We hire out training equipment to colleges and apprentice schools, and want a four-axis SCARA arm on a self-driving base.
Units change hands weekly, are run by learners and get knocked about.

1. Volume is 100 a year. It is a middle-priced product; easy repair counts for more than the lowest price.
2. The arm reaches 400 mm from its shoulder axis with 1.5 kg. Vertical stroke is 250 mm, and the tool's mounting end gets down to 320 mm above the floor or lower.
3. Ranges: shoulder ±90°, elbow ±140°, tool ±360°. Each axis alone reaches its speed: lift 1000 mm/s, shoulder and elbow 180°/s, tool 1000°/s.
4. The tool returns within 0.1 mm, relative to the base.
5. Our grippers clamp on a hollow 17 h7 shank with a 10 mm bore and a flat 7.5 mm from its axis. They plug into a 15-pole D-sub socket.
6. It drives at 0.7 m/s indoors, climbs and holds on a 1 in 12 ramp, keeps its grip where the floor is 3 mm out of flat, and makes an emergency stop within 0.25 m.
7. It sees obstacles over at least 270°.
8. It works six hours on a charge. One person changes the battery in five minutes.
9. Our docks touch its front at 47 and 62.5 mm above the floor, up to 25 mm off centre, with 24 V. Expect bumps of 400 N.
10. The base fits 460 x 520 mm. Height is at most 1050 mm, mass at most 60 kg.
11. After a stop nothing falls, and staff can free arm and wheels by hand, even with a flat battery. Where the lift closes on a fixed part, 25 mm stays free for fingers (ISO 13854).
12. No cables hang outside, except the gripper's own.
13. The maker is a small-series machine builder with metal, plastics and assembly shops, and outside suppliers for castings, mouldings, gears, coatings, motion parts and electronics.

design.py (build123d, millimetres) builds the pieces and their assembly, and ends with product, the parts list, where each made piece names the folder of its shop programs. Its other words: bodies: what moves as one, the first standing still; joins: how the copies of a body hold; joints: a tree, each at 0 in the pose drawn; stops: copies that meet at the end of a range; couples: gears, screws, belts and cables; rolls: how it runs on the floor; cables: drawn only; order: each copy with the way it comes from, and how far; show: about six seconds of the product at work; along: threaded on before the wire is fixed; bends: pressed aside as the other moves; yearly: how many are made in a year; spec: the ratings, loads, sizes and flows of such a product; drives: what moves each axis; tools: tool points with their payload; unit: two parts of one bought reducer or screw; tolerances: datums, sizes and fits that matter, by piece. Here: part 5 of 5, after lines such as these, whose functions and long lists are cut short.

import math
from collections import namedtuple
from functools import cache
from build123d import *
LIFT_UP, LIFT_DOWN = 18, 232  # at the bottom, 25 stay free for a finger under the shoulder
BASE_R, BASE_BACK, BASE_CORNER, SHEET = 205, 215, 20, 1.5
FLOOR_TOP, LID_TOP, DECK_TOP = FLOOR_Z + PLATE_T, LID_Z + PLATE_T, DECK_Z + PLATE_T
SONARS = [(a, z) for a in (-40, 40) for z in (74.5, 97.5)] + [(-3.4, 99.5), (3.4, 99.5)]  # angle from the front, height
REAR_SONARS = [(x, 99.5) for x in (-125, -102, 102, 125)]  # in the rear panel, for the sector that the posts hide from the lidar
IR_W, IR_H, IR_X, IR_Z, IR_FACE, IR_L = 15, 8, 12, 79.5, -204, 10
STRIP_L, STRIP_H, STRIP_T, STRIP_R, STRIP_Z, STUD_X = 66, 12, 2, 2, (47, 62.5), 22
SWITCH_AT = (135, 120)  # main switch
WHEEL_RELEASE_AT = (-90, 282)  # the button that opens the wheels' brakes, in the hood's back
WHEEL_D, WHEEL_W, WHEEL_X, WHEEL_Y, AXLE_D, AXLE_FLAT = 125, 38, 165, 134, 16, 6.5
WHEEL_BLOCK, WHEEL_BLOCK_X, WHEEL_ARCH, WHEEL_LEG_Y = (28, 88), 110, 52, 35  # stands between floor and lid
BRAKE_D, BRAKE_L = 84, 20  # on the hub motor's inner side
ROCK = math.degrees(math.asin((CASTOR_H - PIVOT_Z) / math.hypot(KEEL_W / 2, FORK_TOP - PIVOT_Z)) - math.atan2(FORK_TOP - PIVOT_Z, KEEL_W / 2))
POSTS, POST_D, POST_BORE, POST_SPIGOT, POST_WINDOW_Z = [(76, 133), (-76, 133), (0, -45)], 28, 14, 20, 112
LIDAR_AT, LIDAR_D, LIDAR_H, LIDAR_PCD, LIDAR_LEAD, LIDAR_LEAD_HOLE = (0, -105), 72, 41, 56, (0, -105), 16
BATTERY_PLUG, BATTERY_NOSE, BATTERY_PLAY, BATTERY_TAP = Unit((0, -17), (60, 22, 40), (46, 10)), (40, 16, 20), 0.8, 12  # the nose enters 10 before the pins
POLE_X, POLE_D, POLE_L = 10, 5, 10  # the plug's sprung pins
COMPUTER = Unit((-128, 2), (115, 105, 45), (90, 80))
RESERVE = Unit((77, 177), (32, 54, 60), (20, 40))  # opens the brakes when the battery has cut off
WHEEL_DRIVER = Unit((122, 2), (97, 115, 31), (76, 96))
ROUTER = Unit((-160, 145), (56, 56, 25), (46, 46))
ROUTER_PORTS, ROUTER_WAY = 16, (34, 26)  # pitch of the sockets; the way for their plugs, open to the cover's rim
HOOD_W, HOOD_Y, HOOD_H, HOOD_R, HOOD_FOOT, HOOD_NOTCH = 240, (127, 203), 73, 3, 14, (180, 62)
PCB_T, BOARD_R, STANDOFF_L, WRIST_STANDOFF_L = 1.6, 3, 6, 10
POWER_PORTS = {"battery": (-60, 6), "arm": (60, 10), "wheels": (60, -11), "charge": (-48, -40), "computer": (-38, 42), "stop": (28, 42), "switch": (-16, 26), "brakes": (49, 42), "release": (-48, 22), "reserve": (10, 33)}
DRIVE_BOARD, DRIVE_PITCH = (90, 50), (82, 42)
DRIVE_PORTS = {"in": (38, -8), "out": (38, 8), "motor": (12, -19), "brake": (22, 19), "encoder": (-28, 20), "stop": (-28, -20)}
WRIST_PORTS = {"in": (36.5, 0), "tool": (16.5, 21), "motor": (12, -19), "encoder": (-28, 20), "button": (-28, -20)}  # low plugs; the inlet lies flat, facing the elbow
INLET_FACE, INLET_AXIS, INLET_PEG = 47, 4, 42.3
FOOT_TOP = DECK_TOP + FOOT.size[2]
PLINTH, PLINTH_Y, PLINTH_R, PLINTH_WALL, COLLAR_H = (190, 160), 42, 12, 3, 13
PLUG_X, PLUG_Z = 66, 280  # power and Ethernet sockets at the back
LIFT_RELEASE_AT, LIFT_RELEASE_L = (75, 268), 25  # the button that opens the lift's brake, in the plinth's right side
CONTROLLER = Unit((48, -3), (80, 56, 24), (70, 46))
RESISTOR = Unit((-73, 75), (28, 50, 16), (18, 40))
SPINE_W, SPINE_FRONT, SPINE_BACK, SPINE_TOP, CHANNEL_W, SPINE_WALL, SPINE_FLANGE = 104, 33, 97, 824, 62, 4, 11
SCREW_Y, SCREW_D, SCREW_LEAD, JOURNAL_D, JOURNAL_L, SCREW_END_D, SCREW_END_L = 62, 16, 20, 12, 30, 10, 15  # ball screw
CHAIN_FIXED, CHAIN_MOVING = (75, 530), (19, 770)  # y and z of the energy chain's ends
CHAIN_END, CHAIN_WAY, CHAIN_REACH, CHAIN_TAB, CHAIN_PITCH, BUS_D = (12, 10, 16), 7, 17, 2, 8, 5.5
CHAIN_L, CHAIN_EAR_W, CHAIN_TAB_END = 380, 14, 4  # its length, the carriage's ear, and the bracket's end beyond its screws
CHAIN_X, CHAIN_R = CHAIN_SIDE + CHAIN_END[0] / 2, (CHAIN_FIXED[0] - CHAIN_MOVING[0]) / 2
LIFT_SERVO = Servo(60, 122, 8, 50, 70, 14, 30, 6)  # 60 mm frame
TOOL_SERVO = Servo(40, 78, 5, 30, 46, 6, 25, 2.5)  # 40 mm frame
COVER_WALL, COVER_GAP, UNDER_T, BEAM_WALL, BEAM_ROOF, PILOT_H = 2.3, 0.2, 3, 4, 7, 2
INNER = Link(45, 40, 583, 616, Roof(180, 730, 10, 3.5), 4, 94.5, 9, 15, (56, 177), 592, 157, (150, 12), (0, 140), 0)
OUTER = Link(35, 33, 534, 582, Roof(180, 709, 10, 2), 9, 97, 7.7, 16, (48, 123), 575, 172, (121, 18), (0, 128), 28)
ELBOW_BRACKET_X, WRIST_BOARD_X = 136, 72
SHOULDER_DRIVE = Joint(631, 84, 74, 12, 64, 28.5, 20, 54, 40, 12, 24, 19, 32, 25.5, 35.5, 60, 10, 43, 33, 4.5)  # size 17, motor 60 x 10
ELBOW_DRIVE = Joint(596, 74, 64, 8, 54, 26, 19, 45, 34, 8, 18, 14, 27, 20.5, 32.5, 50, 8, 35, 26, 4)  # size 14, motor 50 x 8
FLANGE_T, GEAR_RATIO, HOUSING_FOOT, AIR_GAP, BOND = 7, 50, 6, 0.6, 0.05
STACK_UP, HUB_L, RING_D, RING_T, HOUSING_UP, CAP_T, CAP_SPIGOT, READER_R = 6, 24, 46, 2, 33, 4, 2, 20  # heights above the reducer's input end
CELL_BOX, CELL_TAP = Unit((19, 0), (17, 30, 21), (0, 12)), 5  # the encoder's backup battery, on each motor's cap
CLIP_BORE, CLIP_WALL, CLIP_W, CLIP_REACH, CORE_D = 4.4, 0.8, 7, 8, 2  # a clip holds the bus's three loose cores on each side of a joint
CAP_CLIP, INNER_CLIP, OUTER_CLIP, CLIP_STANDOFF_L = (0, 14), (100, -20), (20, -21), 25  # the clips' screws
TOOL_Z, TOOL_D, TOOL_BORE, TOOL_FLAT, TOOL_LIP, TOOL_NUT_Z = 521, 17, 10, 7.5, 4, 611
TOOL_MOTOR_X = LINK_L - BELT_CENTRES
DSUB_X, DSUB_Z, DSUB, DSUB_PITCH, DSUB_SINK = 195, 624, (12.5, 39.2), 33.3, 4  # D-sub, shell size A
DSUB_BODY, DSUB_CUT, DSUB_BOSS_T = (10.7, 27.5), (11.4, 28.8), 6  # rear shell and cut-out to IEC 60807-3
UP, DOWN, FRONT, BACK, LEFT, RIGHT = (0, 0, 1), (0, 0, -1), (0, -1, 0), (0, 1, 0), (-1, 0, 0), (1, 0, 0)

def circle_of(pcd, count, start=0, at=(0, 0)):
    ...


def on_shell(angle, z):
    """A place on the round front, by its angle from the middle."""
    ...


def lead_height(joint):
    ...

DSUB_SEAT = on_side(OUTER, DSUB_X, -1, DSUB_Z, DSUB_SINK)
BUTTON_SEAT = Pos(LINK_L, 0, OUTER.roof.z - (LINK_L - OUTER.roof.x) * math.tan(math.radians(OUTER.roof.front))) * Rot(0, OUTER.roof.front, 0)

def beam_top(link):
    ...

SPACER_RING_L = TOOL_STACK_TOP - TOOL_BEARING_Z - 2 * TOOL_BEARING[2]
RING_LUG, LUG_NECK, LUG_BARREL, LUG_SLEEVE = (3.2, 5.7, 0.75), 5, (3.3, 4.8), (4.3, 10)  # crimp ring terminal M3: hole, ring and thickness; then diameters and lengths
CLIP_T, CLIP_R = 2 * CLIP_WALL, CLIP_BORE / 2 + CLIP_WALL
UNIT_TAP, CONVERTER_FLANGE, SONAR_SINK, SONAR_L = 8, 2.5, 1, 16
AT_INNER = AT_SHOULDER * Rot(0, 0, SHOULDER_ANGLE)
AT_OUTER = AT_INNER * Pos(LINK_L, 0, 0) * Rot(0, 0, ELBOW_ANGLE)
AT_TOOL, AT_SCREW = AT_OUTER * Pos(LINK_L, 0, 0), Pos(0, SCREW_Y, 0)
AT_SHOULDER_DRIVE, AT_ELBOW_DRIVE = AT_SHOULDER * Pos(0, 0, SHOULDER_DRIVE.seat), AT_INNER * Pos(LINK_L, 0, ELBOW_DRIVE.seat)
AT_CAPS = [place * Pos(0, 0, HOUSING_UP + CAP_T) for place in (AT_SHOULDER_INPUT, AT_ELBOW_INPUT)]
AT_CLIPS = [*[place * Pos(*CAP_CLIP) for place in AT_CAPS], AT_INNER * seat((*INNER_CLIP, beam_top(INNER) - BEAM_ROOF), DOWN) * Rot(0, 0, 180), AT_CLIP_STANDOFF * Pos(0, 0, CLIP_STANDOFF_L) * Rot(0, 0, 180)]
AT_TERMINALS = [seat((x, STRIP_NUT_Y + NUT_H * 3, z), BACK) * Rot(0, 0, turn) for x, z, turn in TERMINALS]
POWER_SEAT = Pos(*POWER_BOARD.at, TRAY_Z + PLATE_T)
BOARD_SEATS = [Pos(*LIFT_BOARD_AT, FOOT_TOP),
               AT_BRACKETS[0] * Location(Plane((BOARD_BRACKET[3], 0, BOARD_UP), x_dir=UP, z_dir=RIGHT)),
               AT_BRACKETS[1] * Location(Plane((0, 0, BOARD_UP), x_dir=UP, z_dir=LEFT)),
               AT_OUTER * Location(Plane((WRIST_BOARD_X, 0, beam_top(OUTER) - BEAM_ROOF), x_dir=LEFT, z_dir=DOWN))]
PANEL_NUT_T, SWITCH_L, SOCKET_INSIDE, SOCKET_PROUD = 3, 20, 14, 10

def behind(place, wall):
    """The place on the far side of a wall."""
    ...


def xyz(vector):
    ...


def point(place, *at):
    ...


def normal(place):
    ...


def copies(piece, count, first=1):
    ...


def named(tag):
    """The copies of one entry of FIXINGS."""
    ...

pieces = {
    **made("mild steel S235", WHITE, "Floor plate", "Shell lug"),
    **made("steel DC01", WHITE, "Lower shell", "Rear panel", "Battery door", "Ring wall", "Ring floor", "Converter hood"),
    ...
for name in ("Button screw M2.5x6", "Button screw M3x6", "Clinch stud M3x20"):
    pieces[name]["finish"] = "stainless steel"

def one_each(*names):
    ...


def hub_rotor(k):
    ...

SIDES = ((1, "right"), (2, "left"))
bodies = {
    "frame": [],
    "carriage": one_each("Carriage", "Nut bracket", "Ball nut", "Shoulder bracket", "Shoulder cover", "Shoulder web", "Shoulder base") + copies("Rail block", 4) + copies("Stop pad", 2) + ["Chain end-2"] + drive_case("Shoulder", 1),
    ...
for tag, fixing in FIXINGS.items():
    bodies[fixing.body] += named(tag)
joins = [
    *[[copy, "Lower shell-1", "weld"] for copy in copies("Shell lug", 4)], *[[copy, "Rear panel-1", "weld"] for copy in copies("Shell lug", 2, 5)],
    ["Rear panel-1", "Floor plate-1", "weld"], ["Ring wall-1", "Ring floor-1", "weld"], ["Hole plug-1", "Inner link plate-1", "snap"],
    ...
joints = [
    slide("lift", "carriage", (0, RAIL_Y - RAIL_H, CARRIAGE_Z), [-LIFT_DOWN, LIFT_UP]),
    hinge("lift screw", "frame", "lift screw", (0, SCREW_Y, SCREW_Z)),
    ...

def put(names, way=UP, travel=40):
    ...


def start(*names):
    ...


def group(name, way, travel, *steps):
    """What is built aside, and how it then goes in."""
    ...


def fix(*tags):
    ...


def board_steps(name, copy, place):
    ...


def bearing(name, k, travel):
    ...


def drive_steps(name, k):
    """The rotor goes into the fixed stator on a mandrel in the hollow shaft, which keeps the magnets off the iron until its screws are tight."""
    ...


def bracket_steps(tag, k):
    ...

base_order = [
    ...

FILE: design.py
    *group("lid", UP, 90, start("Lid-1"), put("Lidar-1"), fix("lidar")), *fix("lid"),
    *[put([f"Hub motor stator-{k}", *hub_rotor(k)], DOWN, 130) for k, _ in SIDES], put(copies("Axle clamp", 2), DOWN), put(named("axles"), DOWN, 50),
    *group("shell", FRONT, 400, start("Lower shell-1"), put(copies("Shell lug", 4), DOWN),
           [put([f"Ultrasonic sensor-{n}", f"Sensor sleeve-{n}"], normal(on_shell(*at)), 20) for n, at in enumerate(SONARS, 1)]), *fix("shell"),
    *group("battery", BACK, 240, start("Battery-1"), put("Battery door-1", BACK), fix("battery"), put("Battery handle-1", BACK), put(named("handle"), BACK, 50)), *fix("door"),
    *group("upper frame", UP, 80, start("Bed plate-1"), put(copies("Post socket", 2), DOWN), fix("sockets", "hangers"), group("ring", DOWN, 70, start("Ring floor-1"), put("Ring wall-1")), fix("ring")),
    *fix("posts", "front post"), put(copies("Post nut", len(POSTS))),  # the posts float 0.5 each way until the upper frame has placed them
    *group("deck", UP, 40, start("Deck-1"), put(copies("Deck grommet", 2)), put(one_each(*[f"Emergency stop {part}" for part in ("box", "lid", "collar", "button")])), fix("stop box")), *fix("deck"),
    put(one_each("Router", "Converter")), *[put(named(tag), UP, 45) for tag in ("router", "converter")], put("Router cover-1"), put(named("router cover"), UP, 80),
]
column_order = [
    start("Spine-1"), put(copies("Lift rail", 2), FRONT), *fix("rails"), put(["Rail block-1", "Rail block-3"], UP, 270), put(["Rail block-2", "Rail block-4"], UP, 140),
    *group("screw unit", FRONT, 110, start("Bearing block-1"), bearing("Screw", 1, 30), bearing("Screw", 2, 30), put("Bearing retainer-1"), fix("screw retainer"), put("Lift buffer-1"),
           group("ball screw", UP, 60, start("Ball screw-1", "Ball nut-1"), put("Nut bracket-1", DOWN, 370)), put("Ball screw lock nut-1", DOWN), put("Coupling-1", DOWN)),
    *fix("bearing block"),
    *group("lift motor", DOWN, 180, start("Motor plate-1"), put(one_each("Lift motor stator", "Lift motor rotor"), DOWN), fix("lift motor")), *fix("motor plate"),
    put("Chain spacer-1", RIGHT), put("Chain end-1", RIGHT), *fix("fixed chain end"),
    *group("plinth", DOWN, 90, start("Plinth-1"), fix("collar inserts"), put(one_each("Power socket", "Ethernet socket"), BACK), put(copies("Socket nut", 2), FRONT, 14),
           put("Lift release button-1", RIGHT), put("Socket nut-3", LEFT, LIFT_RELEASE_L)),
    *group("foot", DOWN, 40, start("Foot plate-1"), put(one_each("Arm controller", "Braking resistor")), fix("plinth units"), board_steps("lift", "Drive board-1", BOARD_SEATS[0])), *fix("spine"), put(named("plinth"), UP, 80),
    *group("carriage", FRONT, 60, start("Shoulder bracket-1"), fix("dowels"), put("Carriage-1", BACK), fix("ears")), *fix("blocks", "nut bracket"),
    *fix("ball nut"),  # with the carriage run down to its buffer; the coupling is still loose, so the brake doesn't hold it
    *group("top plate", UP, 40, start("Top plate-1"), put("Lift buffer-2", DOWN)), bearing("Top", 1, 20), put("Circlip-1"), *fix("top plate"),  # with the carriage run up
    *fix("coupling"), put("Coupling guard-1", FRONT), *fix("guard"),
    put("Chain end-2", RIGHT), *fix("moving chain end"),
    {"group": "slot cover", "steps": [start("Slot cover-1"), put("Slot lip-1", BACK, 10)]}, {"put": ["@slot cover"], "path": [[0, -2, 0], [0, 0, 560]]}, *fix("slot cover"),
    *group("column cap", UP, 40, start("Column cap-1"), fix("cap inserts")), put("Right cheek-1", RIGHT, 80), put("Left cheek-1", LEFT, 80), *fix("cheeks"),
    *bracket_steps("shoulder", 1), *drive_steps("Shoulder", 1),
    *group("shoulder cover", UP, 170, start("Shoulder cover-1"), fix("shoulder inserts")), *fix("shoulder cover"),
]
link_order = [
    *group("inner link", DOWN, 40, start("Inner link beam-1"), put(named("shoulder stop"), DOWN), put("Link grommet-1"), bracket_steps("elbow", 2), drive_steps("Elbow", 2), put("Inner link sleeve-1"), fix("inner link sleeve")), *fix("shoulder output"),
    put("Cable clip-3", DOWN), *fix("inner link clip"),
    *group("inner link plate", DOWN, 40, start("Inner link plate-1"), put(one_each("Elbow buffer", "Hole plug"), DOWN), fix("elbow stop")), *fix("inner link plate"),
    put("Shoulder web-1", DOWN), *group("shoulder base", DOWN, 40, start("Shoulder base-1"), put(copies("Stop pad", 2))), {"put": named("shoulder base"), "path": [[0, 0, -60], [0, -200, 0]]},
    *group("outer link", DOWN, 40, start("Outer link beam-1"), bearing("Tool", 1, 45), put(one_each("Bearing spacer", "Shaft spacer")), bearing("Tool", 2, 15), put("Bearing retainer-2"), fix("tool retainer"),
           put("Tool shaft-1", DOWN, 80), put("Pulley spacer-1"), put("Tool pulley-1"), put("Tool lock nut-1"), fix("tool pulley"),
           {"put": ["Timing belt-1"], "in_place": "threaded"},  # the slack belt is worked over the small pulley's flange
           group("tool motor", UP, 40, start("Motor bracket-1"), put(one_each("Tool motor stator", "Tool motor rotor")), fix("tool motor"), put("Motor pulley-1", DOWN), fix("motor pulley")), fix("motor bracket washers", "motor bracket"),
           board_steps("wrist", "Wrist board-1", BOARD_SEATS[3]), put("Outer link sleeve-1", UP, 60), fix("outer link sleeve")),
    *fix("elbow output", "clip standoff"), put("Cable clip-4", DOWN), *fix("outer link clip"), put("Outer link plate-1", DOWN), *fix("outer link plate"), put("Flat plug-1", DOWN),
    *group("outer link cover", UP, 180, start("Outer link cover-1"), put("Tool socket-1", normal(AT_OUTER * DSUB_SEAT), 15), fix("tool socket", "screwlock nuts"),
           put("Teach button-1", normal(AT_OUTER * BUTTON_SEAT)), put("Button nut-2", normal(behind(AT_OUTER * BUTTON_SEAT, 0)), 22)), *fix("outer link cover"),
    put("Inner link cover-1", UP, 150), *fix("inner link cover"),
]
order = [*base_order, *group("arm", UP, 60, column_order, link_order), *fix("foot"),
         *group("hood", UP, 80, start("Converter hood-1"), put("Wheel release button-1", BACK), put("Button nut-3", FRONT, 22)), *fix("hood")]


def runs(legs):
    """The corners of a cable's way, and the directions between them. A leg is a body, its frame, and points in that frame."""
    stops = [(body, Vector(point(frame, *p))) for body, frame, *points in legs for p in points]
    return stops, [(b[1] - a[1]).normalized() for a, b in zip(stops, stops[1:])]


def cable(d, *legs, finish="black rubber", radius=None):
    """A cable along straight runs with round corners."""
    stops, ways = runs(legs)
    through = [[stops[0][0], xyz(stops[0][1]), xyz(ways[0])]]
    for (body, at), before, after in zip(stops[1:], ways, ways[1:]):
        reach = (radius or 3.1 * d) * math.tan(math.radians(before.get_angle(after)) / 2)
        through += [[body, xyz(at - before * reach), xyz(before)]] + ([[body, xyz(at + after * reach), xyz(after)]] if reach > 0.5 else [])
    return {"d": d, "finish": finish, "through": through + [[stops[-1][0], xyz(stops[-1][1]), xyz(ways[-1])]]}


def loose_cores(*legs):
    """The bus through a joint: 48 V, 0 V and the CAN pair lie side by side, without a jacket."""
    (stops, ways), found = runs(legs), []
    for at, finish in zip(circle_of(CLIP_BORE - CORE_D, 3), ("red rubber", "black rubber", "green rubber")):
        aside, core = Plane((0, 0, 0), z_dir=ways[0]).from_local_coords(at), []
        for (body, corner), before, after in zip(stops, ways[:1] + ways, ways + ways[-1:]):
            mitred = aside - before * (aside.dot(before + after) / before.dot(before + after))
            core.append((body, Location(), tuple(corner + mitred)))
            aside = mitred - after * mitred.dot(after)
        found.append(cable(CORE_D, *core, finish=finish))
    return found


def fixed(*points):
    return ("frame", Location(), *points)


def power_port(name, height, leaving=True, pin=(0, 0)):
    ends = [(POWER_PORTS[name][0] + pin[0], POWER_PORTS[name][1] + pin[1], z) for z in (STANDOFF_L + PCB_T, height - POWER_SEAT.position.Z)]
    return ("frame", POWER_SEAT, *(ends if leaving else ends[::-1]))


def drive_port(k, name, rise, leaving=True):
    ends = [(*DRIVE_PORTS[name], STANDOFF_L + PCB_T + z) for z in (0, rise)]
    return (("frame", "carriage", "inner link")[k], BOARD_SEATS[k], *(ends if leaving else ends[::-1]))


def wrist_lead(name, rise, y, *onward):
    """From the wrist board along the link's floor, and up through the beam."""
    floor = beam_top(OUTER) - BEAM_ROOF - WRIST_STANDOFF_L - PCB_T - rise
    return [("outer link", BOARD_SEATS[3], *[(*WRIST_PORTS[name], WRIST_STANDOFF_L + PCB_T + z) for z in (0, rise)]),
            ("outer link", AT_OUTER, (OUTER.lead[0], y, floor), (OUTER.lead[0], y, 590), *onward)]


def from_hub(x, z, *onward):
    """A lead that leaves a hub motor's brake housing toward the front."""
    return fixed((x, WHEEL_Y - math.sqrt((BRAKE_D / 2) ** 2 - (z - WHEEL_D / 2) ** 2), z), *onward)


def to_computer(n):
    return fixed(*[(COMPUTER.at[0] + 45 - 9 * n, -35, z) for z in (LOOM_Z, FLOOR_TOP + COMPUTER.size[2])])


def sonar_lead(n, angle, z):
    foot = point(on_shell(angle, z), 0, 0, -SONAR_L - (20 if z < 90 else 12))
    return cable(SENSOR_D, ("frame", on_shell(angle, z), (0, 0, -SONAR_L)), fixed(foot, (*foot[:2], LOOM_Z)), to_computer(n))


def rear_sonar_lead(n, x, z):
    """On the left past the wheel's block; on the right between block and post, tied to the post, and round the front of the battery."""
    back, end, rise = BASE_BACK - SONAR_L, 44 - 9 * n, 131 + 4 * n
    if x > 0:
        drop, rise = -122 - 9 * n, 86 + 7 * n
        return cable(SENSOR_D, fixed((x, back, z), (x, back - 8, z), (SIDE_WAY_X, back - 14, rise), (SIDE_WAY_X, -26, rise), (drop, -26, rise), (drop, -26, COMPUTER_TOP)))
    return cable(SENSOR_D, fixed((x, back, z), (x, back - 12, z), (x, back - 12, rise), (-143, back - 12, rise), (-143, 80, rise), (-160, end, rise), (-160, end, COMPUTER_TOP)))


def joint_leads(k, joint, place, body, rise):
    """The motor's lead, and the encoder's by way of its backup battery."""
    wall, leads = -joint.body_d / 2 - 2.5, lead_height(joint) + 2
    (x, _), (width, length, _) = CELL_BOX.at, CELL_BOX.size
    return [cable(SIGNAL_D, drive_port(k, "motor", rise), (body, place, (wall - 10, 0, leads), (1.6 - joint.stator_d / 2, 0, leads - 1)), finish="orange rubber"),
            cable(SENSOR_D, drive_port(k, "encoder", 12), (body, AT_CAPS[k - 1], (wall - 8, -16, 16), (-10, -25, 16), (x, -25, 16), (x, -length / 2, 16))),
            cable(SENSOR_D, (body, AT_CAPS[k - 1], (x - width / 2, -11, 14), (-8, -11, 14), (-READER_R, 0, 14), (-READER_R, 0, -CAP_T - CAP_SPIGOT)))]


def over_cap(k, body):
    """From a drive board through the clip on the motor's cap, and in a loop to the joint's axis."""
    y = CAP_CLIP[1] + CLIP_REACH
    return [drive_port(k, "out", 22), (body, AT_CAPS[k - 1], (-26, y - 2, 20), (-14, y, CLIP_R), (12, y, CLIP_R), (12, y, 45), (0, 0, 45))]

def through_clip(k, body, before, after):
    return (body, AT_CLIPS[k], (before, CLIP_REACH, CLIP_R), (after, CLIP_REACH, CLIP_R))


def terminal_lead(k, *onward):
    return [("frame", AT_TERMINALS[k], (LUG_NECK + LUG_BARREL[1] - 0.8, 0, LUG_BARREL[0] / 2), (LUG_NECK + LUG_SLEEVE[1] + 10, 0, LUG_BARREL[0] / 2)), fixed(*onward)]


def at_lift_release(y, z):
    """Beside the spine, into the back of the lift's release button."""
    return [(x, LIFT_RELEASE_AT[0] + y, LIFT_RELEASE_AT[1] + z) for x in (RELEASE_LEAD_X, PLINTH[0] / 2 - LIFT_RELEASE_L)]


LOOM_Z, SENSOR_D, SIGNAL_D, TOOL_LEAD_D, DATA_D, POWER_D = 140, 2.5, 3, 4, 4.5, 6
POST_X, POST_Y = POSTS[0]
SIDE_WAY_X = (POST_X + POST_D / 2 + WHEEL_BLOCK_X - WHEEL_BLOCK[0] / 2) / 2  # between the right post and the wheel's block
COMPUTER_TOP, DRIVER_TOP, ROUTER_FACE = FLOOR_TOP + COMPUTER.size[2], FLOOR_TOP + WHEEL_DRIVER.size[2], ROUTER.at[0] + ROUTER.size[0] / 2
ROUTER_IN, ROUTER_OUT = [ROUTER.at[1] + s * ROUTER_PORTS / 2 for s in (-1, 1)]
PLUG_OUT, PLUG_IN, STOP_POLE_Z = PLINTH_Y + PLINTH[1] / 2 + SOCKET_PROUD, PLINTH_Y + PLINTH[1] / 2 - SOCKET_INSIDE, PLUG_Z + 5
MOTOR_FRONT, TOOL_MOTOR_BACK = SCREW_Y - LIFT_SERVO.frame / 2, TOOL_MOTOR_X - TOOL_SERVO.frame / 2
HAND_POLE_Z, RELEASE_LEAD_X, RELEASE_BACK = PLUG_Z - 5, SPINE_W / 2 + 6, HOOD_Y[1] - SWITCH_L
INLET_Z, SLACK_Z = point(BOARD_SEATS[3], 0, 0, WRIST_STANDOFF_L + PCB_T + INLET_AXIS)[2], point(AT_CLIPS[3], 0, 0, CLIP_R)[2]
LOOP_TOP, LOOP_CUT = (CHAIN_L - math.pi * CHAIN_R + CHAIN_FIXED[1] + CHAIN_MOVING[1] + CHAIN_END[2]) / 2 + CHAIN_R, CHAIN_R * (1 - math.tan(math.pi / 8))
LOOP = [(CHAIN_X, y, LOOP_TOP - drop) for y, drop in ((CHAIN_FIXED[0], LOOP_CUT), (CHAIN_FIXED[0] - LOOP_CUT, 0), (CHAIN_MOVING[0] + LOOP_CUT, 0), (CHAIN_MOVING[0], LOOP_CUT))]
POWER_WIRE_D, BATTERY_WIRE_D, POLES = 3.6, 4.5, ((-1, "red rubber"), (1, "black rubber"))  # 2.5 and 4 mm2

# Electrics
# 24 V, 30 A: battery, through its plug, to the power board's fuse. The main switch, fused at 2 A, feeds the board's 12 V converter, which shuts down under 20.5 V.
# 24 V switched: two relays in series feed the wheel driver (20 A fuse) and the 48 V converter (25 A fuse); a bleeder of 1.1 k drains that side when they are open.
# Their coils lie behind a latch relay's own contact, so they stay open after any stop. The computer checks each for a weld, charges the drives' capacitors
# through a third relay and a resistor, and then sets the latch with a rising edge; a start line that is stuck sets nothing.
# Watchdog and protective stop: the latch holds only while the computer sends a heartbeat of 200 Hz. Without it, all relays open in 0.1 s and the brakes shut.
# The watchdog cuts the wheels' brakes by a switch of its own, since the rolling hub motors go on feeding the stop line.
# Emergency stop: one contact cuts the relays' coils. The other cuts the stop line (24 V, 2 A fuse), which drops the latch too, and feeds the three spring-applied brakes:
# two in the hub motors (0.35 A each, from the power board) and the lift's (0.3 A, through the power socket and the lift's drive board).
# 24 V by hand, 2 A fuse, straight from the battery: while it is held, the button in the hood opens the wheels' brakes, and the one in the plinth changes the lift's
# brake over from its board to this rail. Both work after a stop, switched off, and on a battery too flat for the computer. The freed arm weighs 100 N: hold it up.
# Once the battery has cut off, the reserve battery feeds this rail, through a transistor that the battery's voltage otherwise holds shut.
# The power board charges the reserve from the battery, and the computer reports it when low.
# 24 V charge, 8 A: the strips reach the battery through an ideal diode, so they are dead to the touch, and charge a flat or switched-off robot.
# 12 V, 2.2 A: power board to the computer, and on spare Ethernet pairs to router and arm controller. It stays on after a stop.
# 5 V: the computer feeds and reads the lidar, ten ultrasonic sensors and two docking receivers, and commands the wheel driver by CAN.
# 48 V, 10 A: converter, power socket, lift drive; the bus (48 V and CAN from the controller) goes on to the shoulder, elbow and wrist drives.
# Each drive has one motor (lift 6 A, 17 A peak; shoulder 5 A; elbow 3.4 A; tool 1.5 A) and its RS-485 encoder. The lift's also switches its brake and the braking resistor.
# Dynamic brake: a drive board without power shorts its motor by a relay, and one that is powered but idle by its low-side switches. Let go, the freed arm sinks at 0.2 m/s at most.
# Shoulder and elbow count their motors' turns on 3.6 V backup batteries while the bus is off; a low one is reported, and is changed with the power on.
# Through each of these joints the bus is three loose high-flex cores, with 300 mm or more between their two clips; they twist and swing there, and not at the plugs.
# The controller holds the arm to 480 W, and to 240 W while the base drives. It ramps the shoulder at 400 deg/s2, the elbow at 600 and the lift at 5 m/s2;
# while the base drives, on a ramp of 0.8 m/s2, the arm has half these rates and speeds. So that the wheels keep their grip, it works out their loads from pose,
# payload, ramps and centrifugal force, and stretches a move of several axes in time until it asks a friction of 0.6 at most.
# Peak torques are the drives' limits, not used in a move. An emergency stop may skid the base, which then finds its place again by lidar.
# The wrist board reads the teach button, and gives the tool socket 24 V, limited to 1 A, and an RS-485 line of its own. Each hub motor's cable holds phases and encoder.
# On each board, sockets of one series and pin count carry the same supply on the same pins, so a lead that fits does no harm.
# The three drive boards are alike, so some of their sockets stay empty; all lamps are for service, and show with the covers off.
# Leads are threaded through posts, tubes and bushes with their contacts crimped on; these then snap into the plugs' housings.
# Fuses, power board, computer and wheel driver are reached with the lower shell drawn off, and the wheels drop out downward.
cables = [
    *[cable(BATTERY_WIRE_D, fixed(*[(x, BATTERY_PLUG.at[1], z) for x, z in ((-s * POLE_X, FLOOR_TOP + BATTERY_PLUG.size[2]), (-s * POLE_X, 138 + 2.5 * s), (-30 - 10 * s, 138 + 2.5 * s))]),
            power_port("battery", 138 + 2.5 * s, False, (0, 3.6 * s)), finish=finish) for s, finish in POLES],
    cable(SIGNAL_D, *terminal_lead(0, (-3, -183, 70), (-3, -183, 125)), power_port("charge", 125, False, (2.5, 0))),
    cable(SIGNAL_D, *terminal_lead(1, (-STUD_X, -185, 125)), power_port("charge", 125, False, (-2.5, 0)), finish="red rubber"),
    cable(SIGNAL_D, fixed((SWITCH_AT[0], BASE_BACK - SWITCH_L, SWITCH_AT[1]), (SWITCH_AT[0], 60, SWITCH_AT[1]), (100, -87, 128)), power_port("switch", 128, False)),
    *[cable(POWER_WIRE_D, power_port("wheels", 133, pin=(0, -3.6 * s)), fixed((115 + 4 * s, -40, 133), (115 + 4 * s, -40, DRIVER_TOP)), finish=finish) for s, finish in POLES],
    cable(DATA_D, power_port("computer", 130), fixed((-85, -10, 130), (-85, -10, COMPUTER_TOP))),
    cable(5, from_hub(131, 50, (131, WHEEL_DRIVER.at[1] + WHEEL_DRIVER.size[1] / 2, 50))),
    cable(5, from_hub(-131, 87, (-131, -26, 87), (100, -26, 87), (100, -26, DRIVER_TOP))),
    *[cable(SIGNAL_D, from_hub(s * 140, 95, (s * 140, 60, 95), (s * 120, -65, 125)), power_port("brakes", 125, False, (2.5 * s, 0))) for s in (-1, 1)],
    cable(SIGNAL_D, fixed((-100, -26, COMPUTER_TOP), (-100, -26, 95), (125, -26, 95), (125, -26, DRIVER_TOP))),
    *[sonar_lead(n, *at) for n, at in enumerate(SONARS)],
    *[rear_sonar_lead(n, *at) for n, at in enumerate(REAR_SONARS)],
    cable(SIGNAL_D, fixed((RESERVE.at[0], 172, FLOOR_TOP + RESERVE.size[2]), (RESERVE.at[0], 172, 104), (SIDE_WAY_X, 155, 114), (SIDE_WAY_X, -20, 114), (58, -20, 114), (50, -35, 132)), power_port("reserve", 132, False)),
    *[cable(SENSOR_D, fixed((x, IR_FACE + IR_L, IR_Z), (x, -183, IR_Z), (x, -183, LOOM_Z)), to_computer(n)) for n, x in ((6, -IR_X), (7, IR_X))],
    cable(SIGNAL_D, fixed((*LIDAR_LEAD, LID_TOP), (*LIDAR_LEAD, LOOM_Z)), to_computer(8)),
    *[cable(POWER_WIRE_D, power_port("arm", 136 - 3 * s, pin=(0, 3.6 * s)),
            fixed(*[(POST_X - 2.1 * s, y, z) for y, z in ((-40, 136 - 3 * s), (40, 113 - 3 * s), (POST_Y + 2.5, 113 - 3 * s), (POST_Y + 2.5, 248), (175 - 3 * s, 248))], (45, 175 - 3 * s, 248)), finish=finish)
      for s, finish in POLES],
    cable(SIGNAL_D, power_port("stop", 125), fixed((POST_X - 8, -40, 125), (POST_X, 60, 124), (POST_X, POST_Y - 3, 124), (POST_X, POST_Y - 3, 242), (100, 152, 242), (123, 152, 242)), finish="yellow rubber"),
    cable(SIGNAL_D, fixed((123, 172, 255), (95, 172, 255), (70, 172, STOP_POLE_Z), (-PLUG_X, 172, STOP_POLE_Z), (-PLUG_X, PLUG_OUT, STOP_POLE_Z)), finish="yellow rubber"),
    cable(DATA_D, fixed((-POST_X, 40, COMPUTER_TOP), (-POST_X, 40, 114), (-POST_X, POST_Y, 114), (-POST_X, POST_Y, 243), (-100, ROUTER_IN, 243), (ROUTER_FACE, ROUTER_IN, 243)), finish="blue rubber"),
    cable(DATA_D, fixed((ROUTER_FACE, ROUTER_OUT, 243), (-100, ROUTER_OUT, 243), (-80, 156, 260), (-50, 162, PLUG_Z), (PLUG_X, 162, PLUG_Z), (PLUG_X, PLUG_OUT, PLUG_Z)), finish="blue rubber"),
    cable(POWER_D, fixed((-45, 188, 242), (-PLUG_X, 188, 242), (-PLUG_X, 188, PLUG_Z), (-PLUG_X, PLUG_OUT, PLUG_Z)), finish="red rubber"),
    cable(DATA_D, fixed((PLUG_X, PLUG_IN, PLUG_Z), (PLUG_X, 0, PLUG_Z), (PLUG_X, 0, FOOT_TOP + CONTROLLER.size[2])), finish="blue rubber"),
    cable(5, fixed((-PLUG_X, PLUG_IN, PLUG_Z), (-PLUG_X, -11, PLUG_Z)), drive_port(0, "in", 34, False), finish="red rubber"),
    cable(SIGNAL_D, fixed((-PLUG_X, PLUG_IN, STOP_POLE_Z), (-72, 20, STOP_POLE_Z)), drive_port(0, "stop", 39, False), finish="yellow rubber"),
    cable(SIGNAL_D, fixed((22, -20, FOOT_TOP + CONTROLLER.size[2]), (22, -20, 274)), drive_port(0, "in", 28, False)),
    cable(5, drive_port(0, "motor", 43), fixed((-14, MOTOR_FRONT, 289)), finish="orange rubber"),
    cable(SIGNAL_D, drive_port(0, "encoder", 26), fixed((-8, 16, 272), (-8, MOTOR_FRONT, 272))),
    cable(SIGNAL_D, power_port("release", 124), fixed((4 - POST_X, -40, 124), (4 - POST_X, POST_Y, 124), (4 - POST_X, POST_Y, 262), (WHEEL_RELEASE_AT[0], 168, WHEEL_RELEASE_AT[1] + 2), (WHEEL_RELEASE_AT[0], RELEASE_BACK, WHEEL_RELEASE_AT[1] + 2))),
    cable(SENSOR_D, fixed((WHEEL_RELEASE_AT[0], RELEASE_BACK, WHEEL_RELEASE_AT[1] - 2), (WHEEL_RELEASE_AT[0], 172, WHEEL_RELEASE_AT[1] - 2), (-PLUG_X, 146, HAND_POLE_Z), (-PLUG_X, PLUG_OUT, HAND_POLE_Z))),
    cable(SENSOR_D, fixed((-PLUG_X, PLUG_IN, HAND_POLE_Z), (-PLUG_X, SPINE_BACK + 3, HAND_POLE_Z), (RELEASE_LEAD_X, SPINE_BACK + 3, 265), *at_lift_release(4, -3))),
    cable(SIGNAL_D, drive_port(0, "brake", 34), fixed((10, 16, 280), (30, 18, 272), (RELEASE_LEAD_X, 18, 272), *at_lift_release(0, 4))),
    cable(SIGNAL_D, fixed((6, MOTOR_FRONT, 268), (6, 18, 268), (RELEASE_LEAD_X, 18, 268), *at_lift_release(0, 0))),
    cable(SIGNAL_D, drive_port(0, "brake", 28), fixed((-60, 22, 274), (-73, 62, 274), (-73, 62, FOOT_TOP + RESISTOR.size[2]))),
    cable(BUS_D, drive_port(0, "out", 35), fixed((CHAIN_X, 5, 280), (CHAIN_X, CHAIN_FIXED[0], 280), (CHAIN_X, *CHAIN_FIXED)),
          ("carriage", Location(), *LOOP, (CHAIN_X, CHAIN_MOVING[0], 760), (CHAIN_X + 1.5, CHAIN_MOVING[0], 748), (CHAIN_X + 1.5, CHAIN_MOVING[0], 682), (35, 0, 682), (35, -52, 682)),
          drive_port(1, "in", 21, False)),
    cable(CHAIN_END[1], fixed((CHAIN_X, CHAIN_FIXED[0], CHAIN_FIXED[1] + CHAIN_END[2] / 2)), ("carriage", Location(), *LOOP, (CHAIN_X, CHAIN_MOVING[0], CHAIN_MOVING[1] + CHAIN_END[2] / 2)), finish="black plastic", radius=CHAIN_R - 1),
    *loose_cores(*over_cap(1, "carriage"), ("inner link", AT_INNER, (0, 0, 592), (36, 20, 592), (62, -12, 598)), through_clip(2, "inner link", 16, -16),
                 ("inner link", AT_INNER, (134, 0, 592), (INNER.lead[0], 0, 592), (INNER.lead[0], 0, 622), (161, 8, 665)), drive_port(2, "in", 17.4, False)),
    *loose_cores(*over_cap(2, "inner link"), ("outer link", AT_OUTER, (0, 0, SLACK_Z), (48, 13, SLACK_Z)), through_clip(3, "outer link", -28, 37),
                 ("outer link", AT_OUTER, (-17, 13, INLET_Z), *[(WRIST_BOARD_X - x, 0, INLET_Z) for x in (INLET_FACE + 14, INLET_FACE, DRIVE_BOARD[0] / 2)])),
    *joint_leads(1, SHOULDER_DRIVE, AT_SHOULDER_DRIVE, "carriage", 18),
    *joint_leads(2, ELBOW_DRIVE, AT_ELBOW_DRIVE, "inner link", 12),
    cable(TOOL_LEAD_D, *wrist_lead("tool", 18.5, -5, (OUTER.lead[0], -5, 630), (127, -20, 655), (146, -25.5, 672), (180, -22, 672), (DSUB_X, 0, 655), (DSUB_X, 0, DSUB_Z)),
          ("outer link", AT_OUTER * DSUB_SEAT, (0, 0, -DSUB_BOSS_T - 1))),
    cable(SIGNAL_D, *wrist_lead("motor", 19.5, -1.2, (115.5, -1.2, 610), (115.5, -1.2, 632), (TOOL_MOTOR_BACK, -1.2, 632)), finish="orange rubber"),
    cable(SENSOR_D, *wrist_lead("encoder", 14, 1.8, (117.7, 3, 640), (117.7, 3, 668), (TOOL_MOTOR_BACK, 3, 668))),
    cable(SENSOR_D, *wrist_lead("button", 14, 4.6, (OUTER.lead[0], 4.6, 630), (127, 20, 655), (146, 25.5, 668), (180, 20, 668)), ("outer link", AT_OUTER * BUTTON_SEAT, (0, 0, -SWITCH_L - 17), (0, 0, -SWITCH_L))),
]

product = {
    "name": "Four-axis SCARA arm on a self-driving mobile base",
    "yearly": 100,
    "pieces": pieces,
    "bodies": bodies,
    "joins": joins,
    "joints": joints,
    "stops": [{"joint": "lift", "at": -LIFT_DOWN, "between": ["Nut bracket-1", "Lift buffer-1"]}, {"joint": "lift", "at": LIFT_UP, "between": ["Nut bracket-1", "Lift buffer-2"]},
              *[{"joint": "rocker", "at": at, "between": ["Castor plate-1", "Keel-1"]} for at in (-ROCK, ROCK)]],
    "couples": [{"follows": "lift screw", "drive": "lift", "ratio": -360 / SCREW_LEAD, "between": ["Ball screw-1", "Ball nut-1"], "unit": True},
                *[{"follows": f"{name.lower()} rotor", "drive": name.lower(), "ratio": -GEAR_RATIO, "between": one_each(f"{name} reducer input shaft", f"{name} reducer output"), "unit": True} for name in ("Shoulder", "Elbow")],
                {"follows": "tool rotor", "drive": "tool", "between": ["Motor pulley-1", "Tool pulley-1"], "belt": "Timing belt-1"}],
    "bends": [[copy, "Floor plate-1"] for copy in copies("Rocker buffer", 2)],
    "rolls": {"along": list(FRONT), "wheels": [[f"{side} wheel", f"Hub motor tyre-{k}"] for k, side in SIDES] + [[f"{side} castor wheel", f"Castor wheel-{k}"] for k, side in SIDES]},
    "drives": [{"joint": "lift", "by": one_each("Lift motor stator", "Lift motor rotor"), "rated": 180, "peak": 540, "speed": 1000, "brake": True},
               {"joint": "shoulder", "by": one_each("Shoulder motor stator", "Shoulder motor rotor"), "rated": 16, "peak": 34, "speed": 180},
               {"joint": "elbow", "by": one_each("Elbow motor stator", "Elbow motor rotor"), "rated": 5.4, "peak": 18, "speed": 180},
               {"joint": "tool", "by": one_each("Tool motor stator", "Tool motor rotor"), "rated": 0.75, "peak": 2.2, "speed": 1000},
               *[{"joint": f"{side} wheel", "by": [f"Hub motor stator-{k}", f"Hub motor rotor-{k}"], "rated": 5, "peak": 12, "speed": 640, "brake": True} for k, side in SIDES]],
    "tools": [{"on": "Tool shaft-1", "at": point(AT_TOOL, 0, 0, TOOL_Z), "payload_kg": 1.5}],
    "cables": cables,
    "order": order,
    "show": [{"move": {"roll": 250, "shoulder": -100, "elbow": 110}, "seconds": 1.8},
             {"move": {"lift": -220}, "seconds": 0.9},
             {"move": {"lift": -40, "tool": 180}, "seconds": 0.8},
             {"move": {"shoulder": 10, "elbow": -80, "tool": -180}, "seconds": 1.7},
             {"move": {"lift": -220}, "seconds": 0.7},
             {"move": {"lift": 0, "shoulder": 0, "elbow": 0, "tool": 0}, "seconds": 1}],
    "tolerances": {"together": [["Carriage", "Shoulder bracket"]],
                   **{name: {"datums": [[r, 0, 0]], "features": [{"at": [r, 0, SPACER_RING_L], "place": 0.02}]} for name, r in (("Bearing spacer", 13.7), ("Shaft spacer", 9.5))}},
    "spec": {"grams": 50000, "volts": 24, "watts": 400, "run_hours": 6,  # mass, power and run time are estimates
             "loads": [{"on": "Charging strip-2", "newtons": 400, "way": list(BACK)}]},  # a hard docking bump
}
